After a stroke, many people are left with a hand that stays half closed. They recover best with hundreds of slow openings and closings a day, far more than a therapist can give. They need a powered hand rehabilitation glove for the left hand, to use at home.

A carer must be able to put it on fingers that will not straighten. The wearer then runs it with the sound hand alone. It should exercise all the digits or leave any of them out, let the sound hand lead the weak one, and massage the hand between sessions. If power fails, it must let go of the hand.

We sell online. The set travels by parcel, and a glove that is hard to put on or a cracked case comes back to us. The maker sews supports and moulds small plastic goods. Its bottle-blowing machine takes parts up to 60 mm long.

| Target | Limit |
|---|---|
| Volume | 30,000 sets a year |
| Hand | adult, about 85 mm across the knuckles |
| Load held at each fingertip | 0.1 kg |
| Curl from straight | fingers 140°, thumb 90°, at least |
| Closing, unloaded | about 2 s |
| Carried by the weak hand, with any line to it | 250 g at most |
| Whole set | 900 g at most |
| Anything standing on the table, unplugged | within 180 × 180 × 90 mm |
| Reach to the hand from anything on the table | 1 m at least |
| Massage pressure | 35 kPa at most |
| Running power and time | 6.5 W; 2 h a charge |
| Charging | USB-C, 5 V |
| Battery | 20 Wh a cell at most, UN 38.3 |
| Drop in its parcel | 0.8 m |
| Factory cost | 30 US dollars |

---

**What the hand asks of each finger**

1. The middle and ring fingers set the torque. Their load hangs 100 mm beyond the first bend, so 0.1 kg asks for 0.98 N × 0.100 m = 0.10 N m there. The back of a finger also grows by about 30 mm in a fist, and the drive must allow that.

**Air, not cords**

2. Cords on geared motors could do the work. At 10 mm from the joint each needs a 10 N pull, led through the palm to close and over the back to open. But a geared motor that loses power keeps its grip, so each cord would need a clutch. Air can simply be let out, so I choose air.

3. Pump and cell stand on the table. The pump alone weighs 150 g, which with the glove would break the 250 g limit on the hand.

**A bellows tied down along its underside**

4. A bellows 19 mm over its folds and 10 mm at its necks runs along the back of each digit. Its mean diameter of 14.5 mm gives 165 mm², or 16.5 N at 100 kPa; I count on 15 N after the wall's stiffness. Its axis lies 13 mm above the cloth, so it closes a straight finger with 15 × 0.013, or about 0.19 N m. At full curl I estimate 0.11 N m in a 12.5 mm section and 0.07 in a 16 mm one. The first long section carries the load at 57 mm, which needs 0.056.

5. The bellows is soft PVC with a 0.4 mm wall. One tube for an index finger would be 146.5 mm long, and the maker's machine stops at 60. I blow three pieces: a double section for the back of the hand, 46.5 mm long with its necks, and single sections of 12.5 and 16 mm. They make up all five digits. The price is 22 bonded laps a glove, each 6.5 mm long, and every one can leak. Using the same double further out would save seven laps, but singles give every moving hoop a neck of two walls, which vacuum does not flatten.

6. ABS hoops clip over the necks through a 9.4 mm throat and are solvent-bonded. Their feet run end to end as a strip. Four tongues at each moving joint reach over the neighbouring feet and stop the section 2° past straight, so vacuum can bend a finger backward by 10° at most.

7. The cloth is the hinge, so no pivot has to line up with a knuckle. The stalls are stretch laminate that gives 6 mm a section; five sections give the 30 mm. Each foot is glued under its hoop only, and its ends slide. I cut the stalls in lengths whose laps lie under the hoops, where the glue pulls on doubled cloth. One blank a finger would save seams.

**Getting it onto a closed hand**

8. A closed cuff would have to be dragged over clenched fingers. This one is open all along the palm, so a carer feeds in one finger at a time, then closes a hook-faced wrist flap and palm strap.

**One pump, both directions**

9. The closing stroke sweeps about 0.05 litre: 22 sections, each lengthening 14 mm over 165 mm². With the air that builds pressure I count 0.07 litre. A diaphragm pump of 2.5 L/min moves that in 1.7 s.

10. A second pump for vacuum would bring the set to 920 g, since each pump would still need a valve to shut it off. Instead, two three-port solenoid valves swap the one pump's outlet and inlet. It can reach +120 and −65 kPa, so relief valves hold the line between +100 and −50.

11. To leave a digit out, the wearer turns a bought three-port stopcock, which cuts the digit off from the line and opens it to the room. A plain one, shut on a curled digit, would keep its air after a power cut. The room's port opens at 36° of the quarter turn and the line's shuts at 40°, so no position in between locks the air in. The four finger stopcocks stand 12 to 14 mm apart and lean, so that each lies at least 4.4 mm lower than the one before. A 30 mm handle with two arms would strike the higher neighbour, and three would have to be lifted on their tubes to turn. Each handle therefore has a single 15 mm arm, which swings over the lower neighbour with 0.3 mm or more to spare. Pump and valves already draw 4 + 0.9 + 0.9 + 0.5 = 6.3 W; five more solenoids at 0.5 W would pass the limit. The cost aim points the same way, and also rules out angle sensors: strokes are timed.

12. A normally open valve vents the line, and is held shut only while a session runs. Pause, power key or flat cell frees the hand.

**Leading hand and massage**

13. All digits share one line, so the unit can only use one signal: open or close. A fingerless glove with one push button in its palm gives it. Bend sensors on each finger would add nothing.

14. Massage comes from a wrap that plugs in where the glove does. Two bladders hang inside a cloth that does not stretch, so they swell against the hand. Its hose has its own relief valve, opening at 30 kPa and passing 5 L/min, twice the pump's flow.

**A panel for one hand**

15. The panel is an unbroken 1 mm acrylic disc, tilted 12° toward the user. Five touch springs press on the deck behind it, and engraved 16 mm rings help a finger find the keys. The hose plug has wings and locks in a quarter turn.

16. The case is 155 mm across. Pump, valves and cell lie side by side on its floor with the control board above, which keeps it under 90 mm high. Pump and cell are held by screwed clamps, with rubber or foam in between, because ribs alone would not hold them in a dropped parcel.

**Making**

- Hoops and caps: moulded ABS. Hoops part across their middle, so each half forms one end of the foot.
- Bellows: blown PVC, with more material in the parison for the folds than for the necks.
- Glove cloth: die-cut laminate; fingertips set hot on a last. Cuff and fingerless glove: neoprene shaped on lasts. The palm button's case is moulded ABS, its lid TPU.
- Shells, light mask and clamps: moulded flame-retardant ABS, since they surround a lithium cell.
- Manifold, plugs and air socket: moulded acetal.
- Face: cut and engraved on one laser. Stencil and diffuser: die-cut polycarbonate film.
- Wrap: die-cut coated cloth, with bladders and nipples RF-welded on.
- Bought: pump, solenoids, stopcocks, relief valves, tubes, cell, connectors, screws.

**Assembly and service**

1. Sew the glove. Build each actuator from its tip on the bench, leak-test it whole, then glue it on.
2. Bond the branch tubes into the base caps, then push on stopcocks, feed tubes, manifold and hose. The glove carries no wire.
3. Pipe the pump set outside the case and lower it in. Two bent tubes have 2 mm walls and 12.5 mm bends, so that they do not flatten.
4. Fit the panel to the top shell, plug in the leads, and close the case with four screws from below. Feet cover the screws.
5. For service, lift four feet and undo those screws. The leads have enough slack to stand the lid beside the case.

**Check**

- Volume: to be tested. 22 laps a glove make 660,000 bonded joints a year, and caps and branch tubes add 15 a glove; the hours for blowing and bonding must be worked out.
- Hand: to be tested. There is one size, and finger lengths vary; which lengths it serves must be worked out. Putting it on bent fingers is to be tested too, as the stalls are closed tubes. If they will not go on, the stalls must open along the palm too.
- Fingertip load: to be tested. At the first bend an estimated 0.11 N m stands against 0.10, which leaves 0.01 for the actuator's own weight; that is still to be worked out. Opening has 8 N × 13 mm = 0.10 N m; a strongly spastic hand will resist it. The torque that such hands need must be measured before release; if it is more, the bellows must be wider.
- Curl: met in the actuators' range, with 160° for the little finger and 180° for the others against 140°, and 99° for the thumb in a fist against 90°.
- Closing time: 1.7 s worked out at the pump's rated flow, against about 2 s; to be tested. The flow falls as pressure builds, so the sum must be redone with the pump's curve.
- Weight on the hand: about 190 g with the hose, to be weighed. Set: about 770 g by estimate, to be weighed.
- Table size: 156 mm over the air socket, of 180, and 78 mm high, of 90; met.
- Reach: hoses of 1.2 and 1.1 m, and 1.2 m of lead to the palm button, against 1 m; met.
- Massage: opens at 30 kPa; pressure at full flow to be tested. A slim hand fills the wrap poorly and is pressed far less; the wrap needs a way to take up its girth.
- Power: 6.3 W plus the electronics, to be measured. The 4.4 W below counts 0.3 W for them, so 6.6 W misses the 6.5 W; the coils must be held at a lower current once they have pulled in. Time: with the pump on for two thirds of a session, the 3,500 mAh cell gives 12.95 Wh / 4.4 W = 2.94 h new, and 2.35 h when it has aged to 80%; to be tested. A 2,400 mAh cell of the same size would give 8.9 Wh / 4.4 W = 2.0 h, with nothing spare for ageing.
- USB-C: a Type-C socket charges the cell from 5 V; met. Cell: 12.95 Wh of 20, met; UN 38.3 to be tested.
- Release without power: met. The vent valve frees every digit on the line, and a digit that is cut off from the line stands open to the room. How fast the hand comes free is to be tested. Three-port stopcocks may cost a little more than plain ones.
- Stopcocks: all five handles turn where they lie, but a single 15 mm arm turns harder than a handle with two. The wearer has one hand for this, and the valves hang on soft tubes, which may give when a finger pushes the arm; to be tested. If they do, the stopcocks need a holder on the cuff, which isn't in the model yet.
- Drop: to be tested.
- Cost: not costed; parts and labour must be priced against the 30 dollars before release. One pump, hand stopcocks, timed strokes and shared bellows serve it.

design.py (build123d, millimetres) builds the pieces and their assembly, and ends with product, the parts list, where each made piece names the folder of its shop programs. Its other words: bodies: what moves as one, the first standing still; joins: how the copies of a body hold; joints: a tree, each at 0 in the pose drawn; holds_by: the pair that keeps a setting, or hand, or load; stops: copies that meet at the end of a range; cables: drawn only; order: each copy with the way it comes from, and how far; show: about six seconds of the product at work; stands: false if it is held, hung or bolted down; mounted: what a wall, door or bench holds; flexes: a piece that bends as the hinge; slings: cloth or cord fast to two bodies; yearly: how many are made in a year; spec: the ratings, loads, sizes and flows of such a product; turn: leaves its place by turning; drives: what moves each axis; tools: tool points with their payload. Part 1 of 3:

FILE: design.py
"""Pneumatic hand rehabilitation glove for the left hand, with its pump unit, mirror glove and massage wrap."""

import math
from functools import cache

from build123d import *


# ---- Actuators. Each runs along y, with the cloth under it at z = 0.
FOLD_D, NECK_D, NECK_L, FOLDS = 19, 10, 7, 4
BELLOWS_WALL, CREST_R, ROOT_R = 0.4, 0.8, 0.4  # blown in soft PVC of 90 Shore A; a full curl strains the rounded folds by 18%, and they then bear 85 kPa of vacuum or more
BEAD_W, BEAD_H = 4, 1.8  # a bead stiffens the one neck that has a single wall against vacuum
SHORT, LONG = 12.5, 16  # ribbed length of a section
HOOP_D, HOOP_W, HOOP_EDGE, THROAT = 16, 7.5, 0.9, 9.4  # a hoop is open underneath, and clips over its neck
FOOT_W, FOOT_T, FOOT_GAP, SLIGHT_DRAFT = 20, 1.3, 0.4, 0.55  # the feet run end to end as one strip; they part where the cloth stretches
REAR_LANE, FRONT_LANE = (6, 8), (8.3, FOOT_W / 2)  # each foot has two ribs to the rear and two to the front, which run side by side with its neighbours'
TONGUE_L, TONGUE_R, RIB_TIP_H, LEAD_IN = 4.5, 0.6, 3.2, 0.4  # each rib ends in a tongue with a rounded root, over the neighbour's foot: the four bear on the feet, and stop a section from bending back
SHOULDER_H = 4.6  # a shoulder ties the outer ribs to the hoop or cap; the ribs keep its height as far as the tongues' roots
RISE = 13  # air passage above the cloth
BASE_L, TIP_L, TIP_D, CAP_WALL, SOCKET_L, SOCKET_WALL = 16, 12, 12, 2, 6, 0.9
CORING_Z, CORING_H, TIP_RISE = 4, 4.4, 6  # the caps are cored under their seats, and the tip's underside is lifted
GLUE = 0.04  # play of a solvent-bonded lap, which the solvent swells shut
LAP_D = NECK_D - 2 * BELLOWS_WALL - GLUE  # a front neck, sized by the mould, goes into the next rear neck, whose bore the blow pin sizes
FIXED_SECTIONS = 2  # these lie on the back of the hand, which keeps them nearly straight; they are taken as rigid
FIRST_FREE = FIXED_SECTIONS + 1
THUMB_ROOT = "thumb", FIRST_FREE

# ---- Glove: x across, y from the wrist to the fingertips, the back of the hand at z = 0.
GLOVE_PITCH, GLOVE_Z = 22, 42
DIGITS = {  # root, splay, pitch, roll, sections, curl of each free section
    "little": ((-36, 47, 0), 14.5, 0, 0, [SHORT] * 6, 40),
    "ring": ((-19, 57, 0), 9, 0, 0, [SHORT] * 4 + [LONG] * 3, 36),
    "middle": ((2, 66, 0), 2, 0, 0, [SHORT] * 4 + [LONG] * 3, 36),
    "index": ((23, 61, 0), -3, 0, 0, [SHORT] * 7, 36),
    "thumb": ((41, 45, -9), -26, -22, 50, [SHORT] * 5, 35),
}
STRETCH = -2  # vacuum draws each section a little past straight
CLOTH, CUFF_T, SEAM = 1, 1.5, 0.02
STALL_W, STALL_H, STALL_R = 24, 19.5, 2  # stretch laminate: 5 N lengthen a back by half between the hoops, the 6 mm a section that a finger needs at full curl; then its knit locks
ZIGZAG_D = 0.8  # the zigzag along each edge of a stall draws straight at that stretch, and takes the rest of the bellows' thrust; its stitches are drawn as a line
ALLOWANCE, TAB_W, THUMB_TAB_W, JOGGLE = 6, 17, 11, 30  # lap of the stalls' seams; a tab on each length steps down at that angle under the one before
STALL_SHIFT = 5  # each length of cloth begins so far past a hoop's middle, so that its lap lies under the hoop
EDGE_R, EDGE_DROP = 2.5, 10  # the cloth turns down the hand's edge
STALL_TIP = 5  # the cloth reaches so far under the tip cap
WEBS = {"little": 91, "ring": 96, "middle": 85}  # the web to the next finger, from the root
CUFF_TURN, CUFF_FROM, CUFF_TO, HEM_W, HEM_T = -7, 4, 94, 6, 0.8
OPENING_Z, OPENING_ROLL = -35, 8  # cuff and hem are open all along the palm, so that the fingers are fed in one by one
WEB_R, WEB_FRONT, WEB_THUMB = 8, [(41, 128, 0), (43, 120, 10)], 70  # the thumb's web: its fold, its front corners, and its end along the thumb
CUFF_ROWS = [  # y, little-finger edge, its upper and lower radius, underside, shoulder radius, depth of the thumb flank, its radius
    (0, -32, 17, 20, -44, 16, -9, 22),
    (24, -34, 16, 19, -42, 14, -8, 21),
    (48, -43, 13, 16, -39, 9, -11, 19),
    (72, -61, 10, 13, -34, WEB_R, -24, 15),
    (98, -75, 7, 11, -29, WEB_R, -37, 11),
]
FLAP_Y, FLAP_LAP = (11, 45), 20  # a hook-faced flap closes the opening at the wrist, and laps the loop-faced cuff so far
STRAP_Y, STRAP_LAP = (55, 75), 12  # a hook-faced strap closes it across the palm

# ---- Air line on the glove
TUBE_D, TUBE_BORE, HOSE_D, HOSE_BORE = 6, 4, 7, 5
SUCTION_D = 8  # the two bent tubes in the pump unit have a wall of 2, which vacuum does not flatten
BARB_L, BARB_CREST, BARB_WALL, BARB_HOLD = 9, 5.5, 0.8, 10.5  # a barb holds its tube straight a little past its tip
BARREL_D, BARREL_H, FLANGE_D, FLANGE_T = 9.4, 11, 10.6, 1.2
BORE_D, STEM_PLAY = 6.6, 0.04  # the stopcock's greased plug
HANDLE_L, HANDLE_W, HANDLE_H, HANDLE_TOP, DIMPLE_D = 15, 3.6, 3.8, 11.5, 6  # one arm, so long from the axis; it turns over the next valve in the row, which lies lower
LUGS, LUG_H, LUG_ANGLE, LUG_R, VALVE_TURN, END_PLAY = (90, 270), 1.7, 50, 3.7, 90, 0.15
VALVE_CAP_T = 1.8
ROOM_D = 3.6  # the port to the room, and the plug's side bore: wide enough to open before the line's port shuts
VALVES = {  # centre, splay, roll
    "little": ((-32.3, 8, 9.5), -3, -22),
    "ring": ((-20.5, 8, 9.5), -3, -22),
    "middle": ((-8.7, 8, 9.5), -6, -22),
    "index": ((5.5, 6.5, 9.5), -14, -22),
    "thumb": ((47, 5, -2), 3, 68),
}
MANIFOLD_AT, MANIFOLD_TURN = (-15.5, -39, 8), -2
MANIFOLD_L, MANIFOLD_D, MANIFOLD_RING_D, MANIFOLD_RING_W, OUTLET_PITCH, OUTLET_Y = 39, 6.2, 7.8, 1.6, 9.5, 5
PLUG_D, PLUG_L, SPIGOT_D, SPIGOT_L, O_RING, O_RING_AT = 9, 9, 7, 11, (4.5, 1.5), 7.5  # hose plug
MOUTH_D, BAYONET_D, BAYONET_R, BAYONET_LIP, BAYONET_PLAY, BAYONET_TURN = 7.8, 2.2, 5.2, 1.5, 0.3, 90  # two pins lock it in a quarter turn
DETENT_Y, DETENT_R, DETENT_H = 2, 1.2, 0.3  # each pin clicks over a rib just before it is home
WING_SPAN, WING_T = 20, 2.4  # wings to turn the plug by
HOSE_L, HOSE_COIL = 1200, ((-150, -2, 24), 52, 2.5, -7.4)  # centre, radius, turns and rise a turn of the hose's slack
HOSE_WAY = [(-70, -42, 32), (-108, -51, 28)], [(-104, 50, 4), (-62, 66, 4), (-39, 98, 8), (-30, 130, 17), (-42, 158, 26)]  # before and after the coil
THUMB_LOOP = [(35, -32, 4)]

# ---- Pump unit: its axis is z
UNIT_AT = (-180, 166, 0)
UNIT_D, WALL, SEAM_Z, LIP_H, TONGUE_H = 155, 2.2, 40, 4, 1.5
BOWL_TOP_D, BOWL_D, BOWL_R, BOWL_Z = 152, 149.6, 10, 2.5
FLOOR_Z = BOWL_Z + WALL
FACE_TILT, FACE_Z, FACE_D, FACE_T, BEZEL_D = 12, 63, 136, 1, 139.6
BEVEL = [(151.4, 53.5, 3.8), (146, 59.6, 8.6)]  # diameter, height and tilt of two rings on the way up
TAPE, DECK_T, DECK_D, LEDGE_T, OPENING_D = 0.05, 1.8, 135.2, 1.6, 126
STENCIL_T = 0.25
DECK_DEPTH = FACE_T + STENCIL_T + TAPE + DECK_T
INDEX_W, INDEX_DEPTH, INDEX_PLAY = 4, 1.5, 0.15  # a key at the front of the seat clocks light mask, stencil and face by a notch in each, to 0.1 degree
DRAFT = 0.7
SCREW_D, SCREW_L, PILOT_D, CLEAR_D, BOSS_D, RIB_T = 2.9, 9.5, 2.3, 3.2, 6, 1.3
SMALL_SCREW_D, SMALL_SCREW_L, SMALL_PILOT_D, SMALL_CLEAR_D, SMALL_BOSS_D = 2.2, 6.5, 1.7, 2.5, 4.6
PILLARS = [(x, y, z) for x in (-52, 52) for y, z in ((-26, 43), (26, 54))]
PILLAR_D, WELL_D, PILLAR_TOP_T, FOOT_D, FOOT_H = 9.4, 6.4, 2, 12, 3
FEET = [*((x, y) for x, y, _ in PILLARS), (0, -58), (0, 58)]
CRADLES = {"pump": (18, 26, 7), "cell": (43, 21, 3), "solenoid": (14.5, 15, 14)}  # pitch and width of two ribs, and their top below the axis of what they carry
USB_RECESS, TAB_SIZE = (13, 7, 1.4), (21, 15)  # room for a plug's moulding; tabs of the top shell's ledge, which carry its bosses
VENTS, VENT_SIZE = [(x, -27) for x in range(-38, -13, 6)], (2, 16)
PAD_SIZE, PAD_GAP = (9, 12, 3), 2  # foam pads, squeezed by a third, under the pump's head and the clamps of cell and solenoids
PUMP_W, PUMP_L, MOTOR_D, MOTOR_L, SLEEVE_T, SLEEVE_L = 30, 60, 27, 42, 2, 28
PUMP_AT = (-14, 28, FLOOR_Z + PAD_GAP + PUMP_W / 2)  # middle of the motor's front face
MOTOR_TAG, HEAD_SCREW_PITCH = (9, 4), 22  # a terminal's distance from the axis, and its length
PORT_Y, PORT_Z, SLEEVE_X, SLEEVE_BORE, SQUEEZE = -33, 7, 18, 26.6, 0.2
SOLENOID_X, SOLENOID_HEAD, SOLENOID_L, SOLENOID_W, SOLENOID_PORT_Y = 8, 8, 20, 15, 6
LINK_L = SOLENOID_X - PUMP_AT[0]  # a tube that joins two barbs
TEE_Y, TEE_HUB, TEE_D = -35.5, 3, 5.4
BEND_R, VENT_NOZZLE_L = 12.5, 1.5  # bends wide enough not to kink the tubes
VENT_X, VENT_W, VENT_L, VENT_HEAD = -63, 12, 22, 6  # the vent valve lies beside the pump's head
VENT_LUG_X, VENT_SCREW_PITCH, VENT_FOOT_T = 10.5, 12, 1.2  # its foot is screwed to two bosses
CELL_AT, CELL_D, CELL_L = (0, -51, FLOOR_Z + 11), 18.6, 68
CLAMP_T, CLAMP_W, CLAMP_EAR, SOLENOID_CLAMP_Z, CELL_CLAMP_Z = 2.5, 10, 3.5, 16, 18
BAY_X, BAY_W, BAY_Z = 72.7, 38, (11, 36.5)  # recess for the three sockets
AIR_Z, AIR_D, AIR_KEY, AIR_FLANGE_D, AIR_FLANGE_T, AIR_L = PUMP_AT[2] + PORT_Z, 11, (12.8, 2.4), 14, 5.5, 8
CLIP_GROOVE, CLIP_D, CLIP_T, CLIP_MOUTH, CLIP_AT = 9, 18.5, 1.1, 7.6, -WALL - 0.1  # E-clip DIN 6799, which holds the air socket in the wall
BOARD_T = 1.6
SOCKET_BOARD_X, SOCKET_BOARD_W, SOCKET_BOARD_Z = (40, 70), 39, 12.4
SOCKET_BOARD_HOLES = [(44, -1), (65.5, 0)]
USB_Y, USB_SIZE, USB_OUT = 11, (7.3, 8.94, 3.26), 1.2  # USB Type-C receptacle
JACK_Y, JACK_SIZE, JACK_NOSE = -11, (11.6, 6, 5), (5, 2.5)  # 3.5 mm jack
JACK_PEG_X, JACK_PEG_PITCH, JACK_PEG_D, JACK_PLUG_L = 68.5, 7, 1.5, 22
SOCKET_BOARD_PLUGS = {"cell": (50.5, -14.5, 3, 0), "link": (44, 11, 4, 90)}  # x, y, ways, turn; JST PH, 2 mm pitch
PH_PITCH, PH_W, PH_H = 2, 4.5, 8

# ---- Panel: x and y on the face, which lies at z = 0
KEYS, KEY_D, KEY_LINE = [(0, -9.5), *((24.4 * (i - 1.5), -30) for i in range(4))], 16, (0.6, 0.3)
SPRING_D, SPRING_WIRE, SPRING_FREE, BOARD_GAP = 10, 0.4, 10, 6.5
NUMERALS = [(-12.5, 30.5, 14, 25, 2.6), (3.5, 30.5, 14, 25, 2.6), (17.7, 25.3, 9, 15, 1.6), (28.3, 25.3, 9, 15, 1.6)]  # x, y, width, height, stroke
SLANT, SEGMENT_GAP, MASK_WALL, MASK_LAP, DIFFUSER_T = 3, 0.8, 1.5, 0.2, 0.5
BARS, BAR_SIZE = [(22.6 + 3.8 * i, 38) for i in range(3)], (2.6, 5.5)
LAMPS, LAMP_D = [*((-29, 39 - 9 * i) for i in range(3)), (-11, 10.5), (5, 10.5)], 5.5
DIFFUSER_X, DIFFUSER_Y = (-34, 36), (5.5, 45.5)
CONTROL_BOARD_W, CONTROL_BOARD_Y = 88, (-39, 49)
CONTROL_BOARD_HOLES = [(x, y) for x in (-39.5, 39.5) for y in (-15, 44.5)]
CONTROL_BOARD_PLUGS = {"link": (40, 34, 4, 90), "pump": (40, 24, 2, 90), "outlet": (40, 16, 2, 90), "inlet": (40, 8, 2, 90), "vent": (-40, 29, 2, 90)}

# ---- Mirror glove, palm up, sized to the same hand: y from the wrist, the table at z = 0
MIRROR_AT, MIRROR_TURN = (88, -156, 0), 5
MIRROR_H, MIRROR_L, MIRROR_EDGE, MIRROR_SEAM_X, MIRROR_SEAM_Z, MIRROR_THUMB_Y = 36, 110, 9, 41, 22, 84
MIRROR_ROWS = [(-4, -33, 33, 1, 16), (16, -33, 34, 0.6, 16), (38, -41, 37, 0.1, 15), (60, -47, 39, 1, 14), (88, -48, 40, 6, 12)]  # y, edges, underside, radius
MIRROR_FINGERS, MIRROR_FINGER_D, MIRROR_FINGER_Z, MIRROR_CURL = [-35.5 + 21.3 * i for i in range(4)], 20.4, 20, 9
MIRROR_THUMB_ROWS = [(14, 29, 9), (40, 47, 12), (64, 61, 13), (86, 67, 12)]  # y, outer edge, radius
EDGING_W, EDGING_T = 3.5, 0.4  # elastic binding on the finger and thumb openings
SENSOR_AT, SENSOR_D, SENSOR_H, SENSOR_WALL, SENSOR_BOARD_D, SENSOR_BOARD_T = (-4, 56), 26, 9, 1.5, 22.6, 1  # palm button
SENSOR_PAD_D, SENSOR_PAD_T, SWITCH_SIZE, LEAD_D, LEAD_AT = 35, 1, (6, 4.3), 2.4, -6.5
RIM_W, RIM_T, FERRULE_D, FERRULE_L, FERRULE_AT = 0.6, 1.2, 3.6, 2, -8.9  # the pad snaps over the rim; a ferrule on the lead takes its pull
SENSOR_LEDGE = SENSOR_WALL + 1  # the board lies on it, clear of its solder joints
LEAD_HANK = (0, 80, LEAD_D / 2), 24, 5, 2.5  # the slack of 1.2 m of lead: centre, radius, turns and rise a turn
LEAD_Z = SENSOR_LEDGE + SENSOR_BOARD_T + FERRULE_D / 2

# ---- Massage wrap, sized to the same hand: folded along y at x = 0, the table at z = 0
WRAP_AT, WRAP_TURN, WRAP_L, WRAP_R, WRAP_FOLD = (8, -188, 0), 3, 136, 9, 180
WRAP_EDGE = [(-106, 0, 11), (-136, 92, 10), (-117, 98, 10), (-84, 75, 12), (-79, WRAP_L, 10)]  # corners and their radii
WALL_END = 12  # a wall sewn in along the thumb's side closes the wrap to a sleeve, 200 round the fingers and 255 at the wrist; it ends so far from the corners
BINDING_W, BINDING_TURN = 4.5, 150  # the binding runs on round the fold at both mouths
BLADDER_T, BLADDER_H, BLADDER_SLOPE, BLADDER_R = 0.6, 7, 2, 1  # the bladders hang inside the wrap, which does not stretch, and swell against the hand
WELD_W, WELD_LINE_D = 3, 1  # each is RF-welded on by a flat rim; the weld's mark on the outside is drawn as a line
BLADDERS = {  # corners and radii, nipple
    "finger": ([(-1, 78, 10), (-1, 130, 10), (-73, 130, 10), (-77, 78, 10)], (-34, 113)),
    "palm": ([(-1, 6, 10), (-1, 76, 10), (-84, 76, 10), (-124, 79, 9), (-101, 6, 10)], (-32, 21)),
}
NIPPLE_D, NIPPLE_FLANGE_D, NIPPLE_Z = 8, 11, 5
SPOUT_D, SPOUT_H, SPOUT_HOLE_D = 5.8, 1.4, 6  # a nipple's spout reaches into its bladder through a hole punched in the wrap
TAIL_WAY = [(-21, -6.5, 25), (-14.5, -14.5, 18.5), (-6.5, -12.5, 10), (-2.6, -3, 5), (-1.6, 10, 4.2)]  # round the wrap's edge
TAIL_COIL, TAIL_STRAIGHT, TAIL_PITCH = ((-37.5, 40, CLOTH + TUBE_D / 2 + 0.1), 36, 3.5), 56, 6.5  # the wrap's hose lies coiled flat inside it
LIMITER_AT, LIMITER_L, LIMITER_D = (-50, 71.5, 5.3), 10, 8  # the wrap's own relief valve, next to its plug
LIMITER_TURN, LIMITER_TILT = 102, 1.5  # valve and plug lie in the middle of the coil, under the palm bladder

MIN_Z = (Align.CENTER, Align.CENTER, Align.MIN)
MAX_Z = (Align.CENTER, Align.CENTER, Align.MAX)
MIN_YZ = (Align.CENTER, Align.MIN, Align.MIN)
MIN_X = (Align.MIN, Align.CENTER, Align.CENTER)


def tan(degrees):
    return math.tan(math.radians(degrees))


def polar(radius, degrees):
    return Vector(radius * math.cos(math.radians(degrees)), radius * math.sin(math.radians(degrees)))


def spot(frame, *point):
    return (frame * Pos(*point)).position


def way(frame, *direction):
    return spot(frame, *direction) - frame.position


def across(y):
    """The x-z plane at y; it faces -y."""
    return Plane.XZ.offset(-y)


# ---- Frames
GLOVE = Pos(0, 0, GLOVE_Z) * Rot(GLOVE_PITCH, 0, 0)
CUFF = Rot(0, 0, CUFF_TURN)
OPENING = Pos(0, 0, OPENING_Z) * Rot(0, OPENING_ROLL, 0)
DIGIT = {name: Pos(*root) * Rot(0, 0, splay) * Rot(pitch, 0, 0) * Rot(0, roll, 0) for name, (root, splay, pitch, roll, *_) in DIGITS.items()}
VALVE = {name: Pos(*centre) * Rot(0, 0, splay) * Rot(0, roll, 0) for name, (centre, splay, roll) in VALVES.items()}
FINGERS = list(DIGITS)[:4]
MANIFOLD = Pos(*MANIFOLD_AT) * Rot(0, 0, MANIFOLD_TURN)
OUTLETS = [OUTLET_PITCH * (i - 1.5) for i in range(4)]
UNIT = Pos(*UNIT_AT)
FACE = Pos(0, 0, FACE_Z) * Rot(FACE_TILT, 0, 0)
CONTROL_BOARD = FACE * Pos(0, 0, -DECK_DEPTH - BOARD_GAP - BOARD_T)
PUMP = Pos(*PUMP_AT)
SOLENOIDS = [Pos(SOLENOID_X, PUMP_AT[1] + PORT_Y, PUMP_AT[2] + z) for z in (PORT_Z, -PORT_Z)]
TEES = [Pos(SOLENOID_X + SOLENOID_HEAD / 2, TEE_Y, s.position.Z) for s in SOLENOIDS]
TEE_JOINT = TEE_Y + TEE_HUB, PUMP_AT[1] + PORT_Y - SOLENOID_PORT_Y
RELIEF = TEES[1] * Pos(TEE_HUB + LINK_L, 0, 0)
H_PIECE = Pos(TEES[0].position.X - 2 * TEE_HUB - LINK_L, TEE_Y, PUMP_AT[2])
VACUUM_RELIEF = H_PIECE * Pos(-TEE_HUB - LINK_L, 0, -PORT_Z) * Rot(0, 0, 180)
VENT = Pos(VENT_X, TEE_Y + BEND_R + BARB_HOLD, AIR_Z)
VENT_SCREWS = [VENT * Pos(VENT_LUG_X, (VENT_L + side * VENT_SCREW_PITCH) / 2, -VENT_W / 2) for side in (-1, 1)]
PUMP_TUBES = [*(PUMP * Pos(0, PORT_Y, z) for z in (PORT_Z, -PORT_Z)), TEES[1] * Pos(TEE_HUB, 0, 0), *(H_PIECE * Pos(TEE_HUB, 0, z) for z in (PORT_Z, -PORT_Z)), Pos(VACUUM_RELIEF.position)]
AIR_SOCKET = Pos(BAY_X, 0, AIR_Z)
HOSE_PLUG = UNIT * AIR_SOCKET * Pos(AIR_FLANGE_T, 0, 0) * Rot(-BAYONET_TURN / 2, 0, 0)
BAYONET_AT = BAYONET_LIP + (BAYONET_D + BAYONET_PLAY) / 2
SOCKET_BOARD_TOP = SOCKET_BOARD_Z + BOARD_T
USB = Pos(SOCKET_BOARD_X[1] + USB_OUT, USB_Y, SOCKET_BOARD_TOP + USB_SIZE[2] / 2)
JACK = Pos(SOCKET_BOARD_X[1], JACK_Y, SOCKET_BOARD_TOP + JACK_SIZE[2] / 2)
MIRROR = Pos(*MIRROR_AT) * Rot(0, 0, MIRROR_TURN)
SENSOR = MIRROR * Pos(*SENSOR_AT, MIRROR_H - CUFF_T - SENSOR_PAD_T - SENSOR_H)
WRAP = Pos(*WRAP_AT) * Rot(0, 0, WRAP_TURN)
WRAP_TOP = Pos(0, 0, 2 * (WRAP_R + CLOTH))
WRAP_INSIDE = WRAP_TOP * Pos(0, 0, -CLOTH)
NIPPLE = {name: WRAP_TOP * Pos(*spout) * Rot(0, 0, turn) for (name, (_, spout)), turn in zip(BLADDERS.items(), (-92, -62))}
LIMITER = Pos(*LIMITER_AT) * Rot(0, 0, LIMITER_TURN) * Rot(0, LIMITER_TILT, 0)
WRAP_PLUG = LIMITER * Pos(-LIMITER_L / 2 - LINK_L - PLUG_L, 0, 0)
CLAMPS = {  # place of the screw faces, half the inner width, inner height, half the screw spacing
    "pump": (Pos(PUMP_AT[0] + SLEEVE_X, PUMP_AT[1], PUMP_AT[2]), MOTOR_D / 2 + SLEEVE_T - SQUEEZE, None, 21),
    "solenoid": (Pos(SOLENOID_X + SOLENOID_HEAD + SOLENOID_L / 2, PUMP_AT[1] + PORT_Y, SOLENOID_CLAMP_Z), SOLENOID_W / 2 + 0.1, PUMP_AT[2] + 2 * PORT_Z + PAD_GAP - SOLENOID_CLAMP_Z, 13.5),
    "cell": (Pos(*CELL_AT[:2], CELL_CLAMP_Z) * Rot(0, 0, 90), CELL_L / 2 + 0.3, CELL_AT[2] + CELL_D / 2 + PAD_GAP - CELL_CLAMP_Z, 40),
}
CLAMP_SCREWS = [place * Pos(0, side * reach, 0) for place, _, _, reach in CLAMPS.values() for side in (-1, 1)]
PADS = [  # the piece that each is stuck to, and its place
    *[("Lower shell", Pos(PUMP_AT[0] - PUMP_W / 2, PUMP_AT[1] + y, FLOOR_Z)) for y in (0, PORT_Y)],
    *[(f"{name.title()} clamp", CLAMPS[name][0] * Pos(0, y, CLAMPS[name][2] - PAD_SIZE[2])) for name, y in (("solenoid", 0), ("cell", -CELL_L / 3), ("cell", CELL_L / 3))],
]
PLUGS = {
    **{("socket", name): Pos(x, y, SOCKET_BOARD_TOP) * Rot(0, 0, turn) for name, (x, y, _, turn) in SOCKET_BOARD_PLUGS.items()},
    **{("control", name): CONTROL_BOARD * Pos(x, y, 0) * Rot(0, 0, turn) * Rot(180, 0, 0) for name, (x, y, _, turn) in CONTROL_BOARD_PLUGS.items()},
}


def sections(digit):
    return DIGITS[digit][4]


def hoop_y(digit, k):
    """Middle of the hoop that follows section k, counted from 1."""
    return BASE_L + sum(sections(digit)[:k]) + (k - 0.5) * HOOP_W


def section_y(digit, k):
    return hoop_y(digit, k) - (HOOP_W + sections(digit)[k - 1]) / 2


def bend_y(digit, k):
    """Where the feet meet under section k."""
    return hoop_y(digit, k) - (HOOP_W + SHORT) / 2


def stall_y(digit, k):
    """Where the cloth under section k begins."""
    return hoop_y(digit, k - 1) + STALL_SHIFT


# ---- Outlines and helper solids
def outline(corners):
    """A face through corners (x, y) or (x, y, radius)."""
    points, runs = [Vector(c[0], c[1]) for c in corners], []
    for i, corner in enumerate(corners):
        p, radius = points[i], corner[2] if len(corner) > 2 else 0
        a, b = (points[i - 1] - p).normalized(), (points[(i + 1) % len(points)] - p).normalized()
        half = math.radians(a.get_angle(b)) / 2
        reach = radius / math.tan(half)
        runs.append([p + a * reach, p + (a + b).normalized() * (radius / math.sin(half) - radius), p + b * reach] if radius else [p])
    edges = []
    for run, following in zip(runs, runs[1:] + runs[:1]):
        edges += [Edge.make_three_point_arc(*run)] if len(run) > 1 else []
        edges.append(Edge.make_line(run[-1], following[0]))
    face = Face(Wire(edges))
    return face if face.normal_at().Z > 0 else -face


def rectangle(x, y, wide, high, radius=0):
    return [(x + sx * wide / 2, y + sy * high / 2, radius) for sx, sy in ((-1, -1), (1, -1), (1, 1), (-1, 1))]


def inset(corners, by):
    """The same corners, moved inward."""
    points, moved = [Vector(c[0], c[1]) for c in corners], []
    turn = math.copysign(1, sum(a.cross(b).Z for a, b in zip(points, points[1:] + points[:1])))
    for i, corner in enumerate(corners):
        a, b = (points[i] - points[i - 1]).normalized(), (points[(i + 1) % len(points)] - points[i]).normalized()
        p = points[i] + Vector(-a.Y - b.Y, a.X + b.X) * (turn * by / (1 + a.dot(b)))
        radius = corner[2] - by * math.copysign(1, turn * a.cross(b).Z) if len(corner) > 2 and corner[2] else 0
        moved.append((p.X, p.Y, radius))
    return moved


def hull(circles, less=0.0):
    """A wire drawn tight round circles (x, y, radius), listed anticlockwise."""
    rounds = [(Vector(x, y), r - less) for x, y, r in circles]
    pairs = list(zip(rounds, rounds[1:] + rounds[:1]))
    normals = [math.degrees(math.atan2((b - a).Y, (b - a).X) - math.acos((ra - rb) / (b - a).length)) for (a, ra), (b, rb) in pairs]
    edges = []
    for i, ((a, ra), (b, rb)) in enumerate(pairs):
        first, sweep_angle = normals[i - 1], (normals[i] - normals[i - 1]) % 360
        edges.append(Edge.make_three_point_arc(*(a + polar(ra, first + sweep_angle * f) for f in (0, 0.5, 1))))
        edges.append(Edge.make_line(a + polar(ra, normals[i]), b + polar(rb, normals[i])))
    return Wire(edges)


def profile(corners, plane=Plane.XY):
    """A sketch to revolve about the plane's normal, from corners (radius, height)."""
    return plane * (Plane.XZ * outline(corners))


def turned(corners, plane=Plane.XY):
    return plane * Solid.revolve(profile(corners), 360, Axis.Z)


def facing(origin, direction):
    return Plane(origin, z_dir=direction)


def barb_profile(bore):
    """Radius and height along a barb for a tube of that bore."""
    return [(bore / 2 + 0.1, 0), (bore / 2 + 0.1, BARB_CREST), (bore / 2 + 0.5, BARB_CREST), (bore / 2 + 0.5, BARB_CREST + 0.5), (bore / 2 + 0.1, BARB_L)]


def barb(origin, direction, bore=TUBE_BORE, stem=0.0):
    """A barb that starts at origin, on a stem that reaches back from there."""
    (root, _), *corners = barb_profile(bore)
    return turned([(0, -stem), (root, -stem), *corners, (0, BARB_L)], facing(origin, direction))


def passage(origin, direction, length, bore=TUBE_BORE):
    """The hole through a barb, from origin to its tip; it widens for its core pin."""
    radius = bore / 2 - BARB_WALL
    return Solid.make_cone(radius - length * tan(0.55), radius, length, facing(origin, direction))


def post(x, y, z0, z1, d, draft=DRAFT):
    """A drafted pin from z0 to z1, d across at z1."""
    high = abs(z1 - z0)
    return Solid.make_cone(d / 2 + high * tan(draft), d / 2, high, facing((x, y, z0), (0, 0, z1 - z0)))


def block(x, y, length, width, z0, z1, draft=DRAFT):
    """A drafted rib or pad from z0 to z1, with its sizes at z1."""
    grow = 2 * abs(z1 - z0) * tan(draft)
    return Solid.make_loft([Pos(x, y, z) * Wire.make_rect(length + g, width + g) for z, g in ((z0, grow), (z1, 0))], True)


def allowance(radius, angle):
    return math.radians(abs(angle)) * (radius + CLOTH / 2)


def folded(corners, radius, angle):
    """Cloth under z = 0, rolled down about a line along y that begins at x = 0."""
    flat, width = outline(corners), allowance(radius, angle)
    axis = Axis((0, 0, -CLOTH - radius), (0, 1, 0))
    strip = lambda x0, x1: flat & outline([(x0, -500), (x1, -500), (x1, 500), (x0, 500)])
    sheet = lambda face: Solid.extrude(face.faces()[0], (0, 0, -CLOTH))
    ribs = []
    for f in (0, 0.25, 0.5, 0.75, 1):
        box = strip(f * width - 1e-4, f * width + 1e-4).bounding_box()
        ribs.append(Wire.make_polygon([(0, box.min.Y, 0), (0, box.max.Y, 0), (0, box.max.Y, -CLOTH), (0, box.min.Y, -CLOTH)]).rotate(axis, f * angle))
    return sheet(strip(-500, 0)).fuse(Solid.make_loft(ribs), sheet(strip(width, 500)).translate((-width, 0, 0)).rotate(axis, angle))


# ---- Actuators
def bellows_side(lengths, less):
    """Corners (radius, y, rounding) along a bellows of those sections, so far under its outer face. Its folds begin at y = 0."""
    deep, bend = (FOLD_D - NECK_D) / 2 - CREST_R - ROOT_R, ROOT_R + less
    rear, front = NECK_D / 2 - less, LAP_D / 2 - less
    corners, y = [(rear, -NECK_L)], 0
    for i, length in enumerate(lengths, 1):
        half, neck = length / FOLDS / 2, rear if i < len(lengths) else front
        lean = math.atan2(half, deep) - math.asin((CREST_R + ROOT_R) / math.hypot(half, deep))
        crest, root = FOLD_D / 2 - CREST_R + (CREST_R - less) / math.sin(lean), NECK_D / 2 + ROOT_R - bend / math.sin(lean)
        corners.append((rear, y + (rear - root) * math.tan(lean), bend))
        corners += [(crest, y + n * half, CREST_R - less) if n % 2 else (root, y + n * half, bend) for n in range(1, 2 * FOLDS)]
        corners.append((neck, y + length - (neck - root) * math.tan(lean), bend))
        y += length + HOOP_W
        if i < len(lengths):
            slope, middle = math.atan2(BEAD_H, BEAD_W / 2), y - HOOP_W / 2
            reach = BEAD_W / 2 + less * math.tan(slope / 2)
            corners += [(rear, middle - reach, CREST_R - less), (NECK_D / 2 - BEAD_H - less / math.cos(slope), middle, bend), (rear, middle + reach, CREST_R - less)]
    return corners + [(front, y - HOOP_W + NECK_L)]


@cache
def make_bellows(*lengths):
    with BuildPart() as part:
        with BuildSketch():
            add(outline(bellows_side(lengths, 0) + bellows_side(lengths, BELLOWS_WALL)[::-1]))
        revolve(axis=Axis.Y)
    return part.part


def arch(d, y, run=0.0):
    """The section of a hoop or cap at y: round above, straight down to the cloth, and drafted over that run from the parting."""
    under = abs(run) * tan(SLIGHT_DRAFT)
    r = d / 2 - under
    top = Edge.make_three_point_arc((r, RISE), (0, RISE + r), (-r, RISE))
    return across(y) * Face(Wire([top, *Wire.make_polygon([(-r, RISE), (-r, under), (r, under), (r, RISE)], close=False).edges()]))


def along_actuator(y, sense=1):
    return facing((0, y, RISE), (0, sense, 0))


FOOT_L = (SHORT - FOOT_GAP) / 2  # from a hoop's face to the end of its foot


def bar(*stations):
    """A bar along y through stations (y, x0, x1, z0, z1), with draft from its mould's parting at y = 0."""
    sections = [inset([(x0, z0), (x1, z0), (x1, z1), (x0, z1)], abs(y) * tan(SLIGHT_DRAFT)) for y, x0, x1, z0, z1 in stations]
    return Solid.make_loft([across(station[0]) * outline(corners).outer_wire() for station, corners in zip(stations, sections)], True)


def foot(end):
    """A foot from the parting to that y, with two ribs whose tongues reach on over the next foot."""
    sense = math.copysign(1, end)
    tip, (x0, x1) = end + sense * (FOOT_GAP / 2 + TONGUE_L), FRONT_LANE if end > 0 else REAR_LANE
    under = FOOT_T + TONGUE_L * tan(-STRETCH) - (abs(tip) + HOOP_W / 2 + SHORT / 2 - TONGUE_L) * tan(SLIGHT_DRAFT)
    root = bar(*((y, x0, x1, FOOT_T / 4, SHOULDER_H) for y in (0, end)))
    tongue = bar((end, x0, x1, under, SHOULDER_H), (tip, x0, x1, under, RIB_TIP_H), (tip + sense * 2 * LEAD_IN, x0 + LEAD_IN / 2, x1 - LEAD_IN / 2, under + LEAD_IN, RIB_TIP_H - LEAD_IN))
    rib = root.fuse(tongue)
    rib = rib.fillet(TONGUE_R, rib.edges().sort_by_distance(((x0 + x1) / 2, end, under))[:1])
    sole = [(0, FOOT_T), (end - sense * LEAD_IN, FOOT_T), (end, FOOT_T - LEAD_IN)]  # its broken edge clears the rounded root of the neighbour's tongue
    return bar(*((y, -FOOT_W / 2, FOOT_W / 2, 0, high) for y, high in sole)).fuse(rib, rib.mirror(Plane.YZ))


def neck_seat(d):
    """Corners (radius, depth) of a cap's seat for a neck of that diameter, with its lead-in."""
    r = (d + GLUE) / 2
    return [(r + LEAD_IN, 0), (r + NECK_L * tan(SLIGHT_DRAFT), LEAD_IN), (r, NECK_L)]


@cache
def make_collar(following):
    """A hoop that clips over a neck and is bonded to it, on a foot that reaches to its neighbours' on either side."""
    r, half = (NECK_D + GLUE) / 2, HOOP_W / 2
    ends = -half - FOOT_L, half + following - SHORT + FOOT_L
    mouth = r + half * tan(SLIGHT_DRAFT)
    with BuildPart() as part:
        loft([arch(HOOP_D, y, y) for y in (-half, 0, half)], ruled=True)
        fillet([e for e in part.edges() if abs(e.center().Y) > half - SEAM and e.center().Z > 1], HOOP_EDGE)
        add([foot(end) for end in ends])
        add(bar(*((y, -FOOT_W / 2, FOOT_W / 2, 0, SHOULDER_H) for y in (1 - half, 0, half - 1))))
        add(turned([(0, -half), (r + 0.6, -half), (mouth, 0.6 - half), (r, 0), (mouth, half - 0.6), (r + 0.6, half), (0, half)], along_actuator(0)), mode=Mode.SUBTRACT)
        with BuildSketch():
            flare = [(THROAT / 2 + abs(y) * tan(SLIGHT_DRAFT), y) for y in (ends[0], 0, ends[1])]
            add(outline(flare + [(-x, y) for x, y in flare[::-1]]))
        extrude(amount=RISE, mode=Mode.SUBTRACT)
    return part.part


def coring(width, depth):
    """A pocket from a cap's mouth, which takes the lump out from under its seat."""
    slots = [across(y) * outline(rectangle(0, CORING_Z, width - less, CORING_H - less, 1)).outer_wire() for y, less in ((0, 0), (depth, 2 * abs(depth) * tan(DRAFT)))]
    return Solid.make_loft(slots, True)


def base_cap_rooms():
    """What the core forms, from the mouth: the bellows' seat, a ring round the tube's socket, and the coring."""
    seat, sleeve, floor, top = neck_seat(NECK_D), TUBE_D / 2 + SOCKET_WALL, BASE_L - CAP_WALL, BASE_L - SOCKET_L - 1
    outer = seat[-1][0] - (floor - NECK_L) * tan(SLIGHT_DRAFT)
    return [turned([(0, 0), *seat, (outer, floor), (sleeve + 0.05, floor), (sleeve, top), (0, top)], along_actuator(0, -1)), coring(HOOP_D - 2 * CAP_WALL, -floor)]


@cache
def make_base_cap():
    """Its mouth is at y = 0."""
    socket = (TUBE_D + GLUE) / 2
    with BuildPart() as part:
        loft([arch(HOOP_D, 0), arch(HOOP_D, -BASE_L, BASE_L)], ruled=True)
        fillet([e for e in part.edges().group_by(Axis.Y)[0] if e.center().Z > 1], 1.2)
        add(bar((0, -FOOT_W / 2, FOOT_W / 2, 0, SHOULDER_H), (CAP_WALL - BASE_L, 0.5 - HOOP_D / 2, HOOP_D / 2 - 0.5, 0, FOOT_T)))
        add(foot(FOOT_L))
        add(base_cap_rooms(), mode=Mode.SUBTRACT)
        bore = [(socket + LEAD_IN, 0), (socket + SOCKET_L * tan(SLIGHT_DRAFT), LEAD_IN), (socket, SOCKET_L), (TUBE_BORE / 2, SOCKET_L), (TUBE_BORE / 2, BASE_L / 2)]
        add(turned([(0, 0), *bore, (0, BASE_L / 2)], along_actuator(-BASE_L)), mode=Mode.SUBTRACT)
    return part.part


@cache
def make_tip_cap():
    """Its mouth is at y = 0."""
    seat = neck_seat(LAP_D)
    stop = seat[-1][0] - BELLOWS_WALL - GLUE
    with BuildPart() as part:
        loft([arch(HOOP_D, 0), arch(TIP_D, TIP_L, TIP_L)])
        fillet([e for e in part.edges().group_by(Axis.Y)[-1] if e.center().Z > 1], 4)
        add(bar((0, -FOOT_W / 2, FOOT_W / 2, 0, FOOT_T), (STALL_TIP - 1, -TIP_D / 2, TIP_D / 2, 0, FOOT_T)))
        with BuildSketch(Plane.YZ):
            add(outline([(0, 0), (0, -1), (TIP_L + 1, -1), (TIP_L + 1, TIP_RISE + 1), (STALL_TIP + 2, (STALL_TIP + 2) * tan(SLIGHT_DRAFT), 6)]))
        extrude(amount=FOOT_W, both=True, mode=Mode.SUBTRACT)
        add(foot(-FOOT_L))
        add(turned([(0, 0), *seat, (stop, NECK_L), (TIP_D / 2 - CAP_WALL - 0.5, TIP_L - CAP_WALL, 1), (0, TIP_L - CAP_WALL)], along_actuator(0)), mode=Mode.SUBTRACT)
        add(coring(TIP_D - CAP_WALL, STALL_TIP + 1), mode=Mode.SUBTRACT)
    return part.part


FLANK = CUFF.inverse() * DIGIT["thumb"]  # the cuff's thumb side is flat, and carries the thumb's feet


def flank_circle(y, z, radius):
    """The circle in the cuff's section at y that touches the thumb flank at height z."""
    normal, origin = way(FLANK, 0, 0, 1), FLANK.position
    x = origin.X - (normal.Y * (y - origin.Y) + normal.Z * (z - origin.Z)) / normal.X
    out = Vector(normal.X, normal.Z).normalized()
    return x - radius * out.X, z - radius * out.Y, radius


@cache
def hand_form(less):
    """The hand's outer shape, so much smaller all round."""
    normal, wires = way(FLANK, 0, 0, 1), []
    lean = normal.Z / math.hypot(normal.X, normal.Z)
    for y, edge, upper, lower, under, shoulder, depth, flank in CUFF_ROWS:
        circles = [(edge + upper, -upper, upper), (edge + lower, under + lower, lower), flank_circle(y, depth, flank), flank_circle(y, shoulder * (lean - 1), shoulder)]
        wires.append(across(y) * hull(circles, less))
    return Solid.make_loft(wires)


def band(outer, inner, low, high, frame=Location()):
    """The cloth between two forms, within a box of that frame."""
    with BuildPart() as part:
        add(frame.inverse() * outer)
        add(Solid.make_box(*(Vector(high) - Vector(low)), Plane(low)), mode=Mode.INTERSECT)
        add(frame.inverse() * inner, mode=Mode.SUBTRACT)
    return part.part


def make_cuff():
    return band(hand_form(0), hand_form(CUFF_T), (-100, CUFF_FROM, 0), (100, CUFF_TO, 100), OPENING)


def make_cuff_hem():
    return band(hand_form(-HEM_T), hand_form(0), (-100, CUFF_FROM, 0), (100, CUFF_FROM + HEM_W, 100), OPENING)


def make_wrist_flap():
    return band(hand_form(-CUFF_T), hand_form(0), (-100, FLAP_Y[0], -100), (100, FLAP_Y[1], FLAP_LAP), OPENING)


def make_palm_strap():
    return band(hand_form(-CLOTH), hand_form(0), (-100, STRAP_Y[0], -100), (100, STRAP_Y[1], STRAP_LAP), OPENING)


SIDE = STALL_W / 2
SEAM_EDGE_Z = -STALL_R - ALLOWANCE  # the edge of the lapped seam along each stall, where its round underside begins
CORNER = STALL_R - CLOTH, 90
SLEEVE_RUNS = [ALLOWANCE, STALL_W - 2 * STALL_R, ALLOWANCE, ALLOWANCE]  # outer lap, back, side and inner lap
SLEEVE_FOLDS = [CORNER, CORNER, ((STALL_W - CLOTH - SEAM) / 2 - CLOTH, 180)]


def strip_section(straights, folds):
    """The section of a strip of cloth that starts along +x and lies above that axis: straight runs with a fold (inner radius, angle) between each two."""
    frame, edges = Location(), [Edge.make_line((0, 0), (0, CLOTH))]
    for straight, (radius, angle) in zip(straights, [*folds, (0, 0)]):
        edges += [Edge.make_line(spot(frame, 0, y), spot(frame, straight, y)) for y in (0, CLOTH)]
        centre = Pos(0, radius + CLOTH if angle > 0 else -radius)
        turns = [frame * Pos(straight, 0) * centre * Rot(0, 0, angle * f) * centre.inverse() for f in (0, 0.5, 1)]
        edges += [Edge.make_three_point_arc(*(spot(turn, 0, y) for turn in turns)) for y in (0, CLOTH) if angle]
        frame = turns[-1]
    return Face(Wire([*edges, Edge.make_line(spot(frame, 0, 0), spot(frame, 0, CLOTH))]))


def joggle(under):
    """The slope and the whole run of a tab's step down under cloth of that thickness."""
    angle, radii = math.radians(JOGGLE), 3 * CLOTH
    slope = (under + SEAM - radii * (1 - math.cos(angle))) / math.sin(angle)
    return slope, radii * math.sin(angle) + slope * math.cos(angle)


def tab(width=TAB_W, under=CLOTH):
    """The seam allowance behind y = 0."""
    section = strip_section([CLOTH, joggle(under)[0], ALLOWANCE], [(CLOTH, -JOGGLE), (CLOTH, JOGGLE)])
    return Solid.extrude(Plane((-width / 2, CLOTH, -CLOTH), (0, -1, 0), (-1, 0, 0)) * section, (width, 0, 0))


def notch(end, width=TAB_W, under=CLOTH):
    """Corners of the room for the next tab's step in a front edge at that y, from +x to -x."""
    half, floor = width / 2 + 0.1, end - joggle(under)[1]
    return [(half, end), (half, floor), (-half, floor), (-half, end)]


def sleeve_length(length):
    return length + HOOP_W - SEAM


@cache
def make_sleeve(length, tab_width=TAB_W, under=CLOTH):
    """One length of a stall, from one blank: it runs round the finger, and laps itself along one edge."""
    with BuildPart() as part:
        with BuildSketch(Plane((SIDE, 0, SEAM_EDGE_Z), (0, 0, 1), (0, -1, 0))):
            add(strip_section(SLEEVE_RUNS, SLEEVE_FOLDS))
        extrude(amount=sleeve_length(length), dir=(0, 1, 0))
        with BuildSketch():
            add(outline(notch(sleeve_length(length))))
        extrude(amount=-CLOTH, mode=Mode.SUBTRACT)
        add(tab(tab_width, under))
    return part.part


def stall_section(y, side, top, under, less):
    """A stall's outline at y, so much smaller all round."""
    r = STALL_R + CLOTH / 2
    return across(y) * hull([(side - r, top - r, r), (r - side, top - r, r), (0, under + side - SEAM, side - SEAM)], less)


def nose_y(length):
    """Where a fingertip begins to round off."""
    return HOOP_W / 2 + length + STALL_TIP - STALL_SHIFT - SIDE


def fingertip_form(length, less, past=0.0):
    """A fingertip, so much smaller all round. Behind y = 0 it steps down to a lap that goes inside the last sleeve, and runs past its edge."""
    inner, step = CLOTH + SEAM, joggle(CLOTH)[1]
    nose = nose_y(length)
    lap, full = (SIDE - 2 * inner, -inner, 1.5 * inner - STALL_H), (SIDE, 0, -STALL_H)
    sections = [Face(stall_section(y, *size, less)) for y, size in ((-ALLOWANCE - past, lap), (0, lap), (step + less / 2, full), (nose, full))]
    with BuildPart() as form:
        loft(sections, ruled=True)
        revolve(split(sections[-1], Plane.YZ, mode=Mode.PRIVATE), Axis((0, nose, 0), (0, 0, 1)), 180)
    return form.part


@cache
def make_fingertip(length):
    with BuildPart() as part:
        add(fingertip_form(length, 0))
        add(fingertip_form(length, CLOTH, 1), mode=Mode.SUBTRACT)
    return part.part


def on(digit, u, v, radius=0):
    """A corner on the back of the hand, u across and v along that digit."""
    p = spot(DIGIT[digit], u, v, 0)
    return p.X, p.Y, radius


def level(digit, u, frame, y):
    """How far along the digit its line at u crosses the line y of another frame."""
    a, b = (spot(frame.inverse() * DIGIT[digit], u, v, 0).Y for v in (0, 1))
    return (y - a) / (b - a)


def seen_from(frame, corners):
    return [(*tuple(spot(frame.inverse(), x, y, 0))[:2], radius) for x, y, radius in corners]


ROOT, KNUCKLE = stall_y("middle", FIRST_FREE), stall_y("middle", FIRST_FREE + 1) - SEAM


def at_seam(digit, u):
    return on(digit, u, level(digit, u, CUFF, CUFF_TO + SEAM))


def beside(digit, u, other, v):
    """The corner on the digit's line at u that is level with v on the other digit."""
    return on(digit, u, level(digit, u, DIGIT[other], v))


def web(left, right):
    """The rounded notch between two fingers, from the right one to the left."""
    a, b = Vector(on(left, SIDE + SEAM, WEBS[left])[:2]), Vector(beside(right, -SIDE - SEAM, left, WEBS[left])[:2])
    sag = way(DIGIT[left], 0, -0.3, 0) * (b - a).length
    middle = (a + b) / 2 + sag
    return [(b.X, b.Y, 0), (middle.X, middle.Y, 0.6 * (b - a).length), (a.X, a.Y, 0)]


def notch_on(digit, end):
    return [on(digit, u, v) for u, v in notch(end)]


def knuckle_corners(digit):
    """The cloth over a knuckle, with the webs that it carries; its rear edge is at y = 0."""
    front = [on(digit, SIDE + SEAM, KNUCKLE), *notch_on(digit, KNUCKLE), on(digit, -SIDE - SEAM, KNUCKLE)]
    if digit == "ring":
        corners = [beside("little", SIDE + SEAM, digit, ROOT), on(digit, SIDE, ROOT), on(digit, SIDE, KNUCKLE), *front[1:], *web("little", "ring")]
    elif digit == "middle":
        corners = [beside("ring", SIDE + SEAM, digit, ROOT), beside("index", -SIDE - SEAM, digit, ROOT), *web("middle", "index"), *front, *web("ring", "middle")]
    else:
        corners = [on(digit, -SIDE, ROOT), on(digit, SIDE, ROOT), on(digit, SIDE, KNUCKLE), *front[1:-1], on(digit, -SIDE, KNUCKLE)]
    return seen_from(DIGIT[digit] * Pos(0, ROOT), corners)


@cache
def make_knuckle(digit):
    with BuildPart() as part:
        with BuildSketch():
            add(outline(knuckle_corners(digit)))
        extrude(amount=-CLOTH)
        add(tab())
    return part.part


LITTLE_ROLL = DIGIT["little"] * Pos(EDGE_R - SIDE, 0, 0) * Rot(0, 0, 180)  # where the cloth turns down the hand's edge
LITTLE_BEND = EDGE_R - CLOTH, 90


def little_knuckle_corners():
    inner = seen_from(LITTLE_ROLL, [*notch_on("little", KNUCKLE)[::-1], on("little", SIDE, KNUCKLE), at_seam("little", SIDE), at_seam("little", -SIDE)])
    hem = allowance(*LITTLE_BEND) + EDGE_DROP
    return [*inner, (hem, inner[-1][1], 1), (hem, inner[0][1], 1)]


def make_little_knuckle():
    with BuildPart() as part:
        add(folded(little_knuckle_corners(), *LITTLE_BEND))
    return part.part


THUMB_UP = way(DIGIT["thumb"], 0, 0, 1)

WEB_BEND = WEB_R - CLOTH, THUMB_UP.get_angle(Vector(0, 0, 1))
WEB_ROLL = Rot(0, 0, math.degrees(math.atan2(THUMB_UP.Y, THUMB_UP.X))) * Pos(
    THUMB_UP.dot(DIGIT["thumb"].position) / math.hypot(THUMB_UP.X, THUMB_UP.Y) - WEB_R * tan(WEB_BEND[1] / 2), 0, 0
)  # where the back of the hand turns down into the thumb's web


def back_panel_corners():
    """The back panel laid flat, with the thumb's web at its +x side."""
    top = [
        *WEB_FRONT[:1], on("index", SIDE + SEAM, level("index", SIDE, Location(), WEB_FRONT[0][1] + 3)), on("index", SIDE + SEAM, ROOT - SEAM), *notch_on("index", ROOT - SEAM),
        on("index", -SIDE - SEAM, ROOT - SEAM), beside("index", -SIDE - SEAM, "middle", ROOT - SEAM), *notch_on("middle", ROOT - SEAM), beside("ring", SIDE + SEAM, "middle", ROOT - SEAM),
        on("ring", SIDE + SEAM, ROOT - SEAM), *notch_on("ring", ROOT - SEAM), beside("little", SIDE + SEAM, "ring", ROOT - SEAM), at_seam("little", SIDE + SEAM),
    ]
    _, _, floor, edge = notch(ROOT - SEAM, THUMB_TAB_W, CUFF_T)
    flank = [(0, level("thumb", 0, CUFF, CUFF_TO + SEAM)), (0, floor[1]), floor, edge, (-SIDE - SEAM, edge[1]), (-SIDE - SEAM, WEB_THUMB)]
    slope = WEB_ROLL * Pos(0, 0, -WEB_R) * Rot(0, WEB_BEND[1], 0) * Pos(-allowance(*WEB_BEND), 0, WEB_R)
    flat = [(*tuple(spot(slope.inverse() * DIGIT["thumb"], u, v, 0))[:2], 0) for u, v in flank]
    return seen_from(WEB_ROLL, [WEB_FRONT[1], *top, at_seam("index", SIDE)]) + flat


def make_back_panel():
    with BuildPart() as part:
        add(folded(back_panel_corners(), *WEB_BEND))
    return part.part


# ---- Finger valves, manifold, plug and tubes
def sector(first, last, z0, high, inner=LUG_R, outer=FLANGE_D / 2):
    face = Plane.XZ * outline([(inner, z0), (outer, z0), (outer, z0 + high), (inner, z0 + high)])
    return Solid.revolve(face, last - first, Axis.Z).rotate(Axis.Z, first)


@cache
def make_valve_body():
    """Body of a bought three-port stopcock: the digit's port toward +y, the line's toward -y, the room's toward -x."""
    r, h = BARREL_D / 2, BARREL_H / 2
    with BuildPart() as part:
        revolve(profile([(0, -h), (FLANGE_D / 2, -h), (FLANGE_D / 2, FLANGE_T - h), (r, FLANGE_T - h + 0.3), (r, h - FLANGE_T - 0.3), (FLANGE_D / 2, h - FLANGE_T), (FLANGE_D / 2, h), (0, h)]), Axis.Z)
        for sense in (1, -1):
            add(barb((0, sense * FLANGE_D / 2, 0), (0, sense, 0), stem=2))
        for sense in (1, -1):
            add(passage((0, 0, 0), (0, sense, 0), FLANGE_D / 2 + BARB_L), mode=Mode.SUBTRACT)
        add(Solid.make_cylinder(ROOM_D / 2, FLANGE_D, facing((0, 0, 0), (-1, 0, 0))), mode=Mode.SUBTRACT)
        add([sector(at - LUG_ANGLE / 2, at + LUG_ANGLE / 2, h, LUG_H, outer=FLANGE_D / 2 - 0.1) for at in LUGS])  # stop lugs
        Cylinder(BORE_D / 2, BARREL_H, mode=Mode.SUBTRACT)
    return part.part


HUB_Z = BARREL_H / 2 + END_PLAY


def handle_outline(less, z):
    return Pos(0, 0, z) * Face(hull([(0, 0, FLANGE_D / 2 - 0.2), (0, HANDLE_W / 2 - HANDLE_L, HANDLE_W / 2)], less))


@cache
def make_valve_plug():
    """Its plug, with the handle above the body and the retaining cap below."""
    wing, r, stem = HANDLE_TOP - HANDLE_H, FLANGE_D / 2, (BORE_D - STEM_PLAY) / 2
    cap = [(0, -HUB_Z), (1.2, -HUB_Z), (1.5, -HUB_Z - VALVE_CAP_T), (r, -HUB_Z - VALVE_CAP_T, 1.2), (r, -HUB_Z), (stem, -HUB_Z)]
    with BuildPart() as part:
        revolve(profile([*cap, (stem, HUB_Z), (r - 0.1, HUB_Z), (r, wing), (0, wing)]), Axis.Z)
        loft([handle_outline(0, wing), handle_outline(0.1, HANDLE_TOP)], ruled=True)
        add(turned([(0, HANDLE_TOP), (DIMPLE_D / 2, HANDLE_TOP), (DIMPLE_D / 2 - 0.2, wing + 0.8), (0, wing)]), mode=Mode.SUBTRACT)
        add([sector(at - VALVE_TURN - LUG_ANGLE / 2, at + LUG_ANGLE / 2, HUB_Z, LUG_H + 0.1, LUG_R - 0.2, FLANGE_D) for at in LUGS], mode=Mode.SUBTRACT)
        add(passage((0, -BORE_D / 2, 0), (0, 1, 0), BORE_D), mode=Mode.SUBTRACT)
        add(Solid.make_cylinder(ROOM_D / 2, BORE_D / 2, facing((0, 0, 0), (1, 0, 0))), mode=Mode.SUBTRACT)  # turned, it joins the digit to the room
    return part.part


def manifold_passages():
    reach = MANIFOLD_L / 2 + BARB_L
    inlet = Solid.make_cone(1.3, HOSE_BORE / 2 - BARB_WALL, reach + OUTLETS[-1] + 3, facing((OUTLETS[-1] + 3, 0, 0), (-1, 0, 0)))
    return inlet, passage((OUTLETS[-1] + 3, 0, 0), (1, 0, 0), reach - OUTLETS[-1] - 3), [passage((x, 0, 0), (0, 1, 0), OUTLET_Y + BARB_L) for x in OUTLETS]


def make_manifold():
    inlet, thumb, outlets = manifold_passages()
    with BuildPart() as part:
        Cylinder(MANIFOLD_D / 2, MANIFOLD_L, rotation=(0, 90, 0))
        with GridLocations((MANIFOLD_L - MANIFOLD_RING_W) / 2, 0, 3, 1):
            Cylinder(MANIFOLD_RING_D / 2, MANIFOLD_RING_W, rotation=(0, 90, 0))
        Box(MANIFOLD_L - 1, MANIFOLD_RING_D - 0.4, 1.2)
        Box(MANIFOLD_L - 1, 1.2, MANIFOLD_RING_D - 0.4)
        add(barb((-MANIFOLD_L / 2, 0, 0), (-1, 0, 0), HOSE_BORE))
        add(barb((MANIFOLD_L / 2, 0, 0), (1, 0, 0)))
        for x in OUTLETS:
            add(barb((x, OUTLET_Y, 0), (0, 1, 0), stem=OUTLET_Y))
        for hole in (inlet, thumb, *outlets):
            add(hole, mode=Mode.SUBTRACT)
    return part.part


def hose_plug_passage():
    return passage((-SPIGOT_L, 0, 0), (1, 0, 0), SPIGOT_L + PLUG_L + BARB_L, HOSE_BORE)


def wrap_plug_passages():
    """Two core pins meet in the grip: one through the small barb, one through the spigot."""
    meet = PLUG_L - 2
    return passage((meet, 0, 0), (1, 0, 0), PLUG_L + BARB_L - meet), passage((meet, 0, 0), (-1, 0, 0), meet + SPIGOT_L, O_RING[0] + 0.2)


def air_plug(bore, passages):
    """A bayonet plug with a barb for a tube of that bore."""
    r, groove, wide, neck = SPIGOT_D / 2 - 0.1, O_RING[0] / 2 + 0.1, O_RING[1] * 0.7, MOUTH_D / 2 - 0.1
    spigot = [(0, -SPIGOT_L), (r - 0.6, -SPIGOT_L), (r, 0.8 - SPIGOT_L), (r, -O_RING_AT - wide), (groove, -O_RING_AT - wide), (groove, wide - O_RING_AT), (r, wide - O_RING_AT)]
    collar = [(r, -BAYONET_AT - 2), (neck, -BAYONET_AT - 1.3), (neck, 0)]
    grip = [(PLUG_D / 2, 0), (PLUG_D / 2, 2), (PLUG_D / 2 - 0.9, 3), (PLUG_D / 2 - 0.9, PLUG_L - 3), (PLUG_D / 2, PLUG_L - 2), (PLUG_D / 2, PLUG_L), (0, PLUG_L)]
    with BuildPart() as part:
        revolve(profile(spigot + collar + grip, Plane.YZ), Axis.X)
        with Locations((-BAYONET_AT, 0, 0)):
            Cylinder(BAYONET_D / 2, 2 * BAYONET_R)
        with BuildSketch():
            add(outline(rectangle(PLUG_L / 2 + 0.5, 0, PLUG_L - 2, WING_SPAN, 2.5)))
        extrude(amount=WING_T / 2, both=True, taper=2)
        add(barb((PLUG_L, 0, 0), (1, 0, 0), bore))
        add(passages, mode=Mode.SUBTRACT)
    return part.part


def make_hose_plug():
    return air_plug(HOSE_BORE, [hose_plug_passage()])


def make_wrap_plug():
    return air_plug(TUBE_BORE, wrap_plug_passages())


@cache
def make_o_ring(bore, cord):
    with BuildPart() as part:
        Torus((bore + cord) / 2, cord / 2)
    return part.part


def tube_end(point, direction, side, d, bore, barb_bore):
    """The faces of a tube's straight end, from its mouth inward; a barb for a tube of barb_bore swells it."""
    if barb_bore:
        grip = barb_bore / 2
        inside = [(grip + 0.05, 0), (grip + 0.1, BARB_CREST / 2), (grip + 0.42, BARB_CREST + 0.3), (grip + 0.05, BARB_L), (bore / 2, BARB_HOLD)]
    else:
        inside = [(bore / 2, 0), (bore / 2, SOCKET_L)]
    curves = [[(r + wall, 0, z) for r, z in inside] for wall in (0, (d - bore) / 2)]
    edges = [Edge.make_spline(c, [(0, 0, 1), (0, 0, 1)]) if barb_bore else Edge.make_line(*c) for c in curves] + [Edge.make_line(curves[0][0], curves[1][0])]
    return [Plane(point, side, direction) * Face.revolve(edge, 360, Axis.Z) for edge in edges]


def tube_runs(point, heading, through):
    """The edges among through, each reached by a smooth curve over the points before it."""
    runs, points = [], [point]
    for item in through:
        if not isinstance(item, Edge):
            points.append(Vector(item))
            continue
        if (item @ 0 - points[0]).length > SEAM:
            runs.append(Edge.make_spline([*points, item @ 0], [heading, item % 0], scale=False))
        runs.append(item)
        points, heading = [item @ 1], item % 1
    return runs
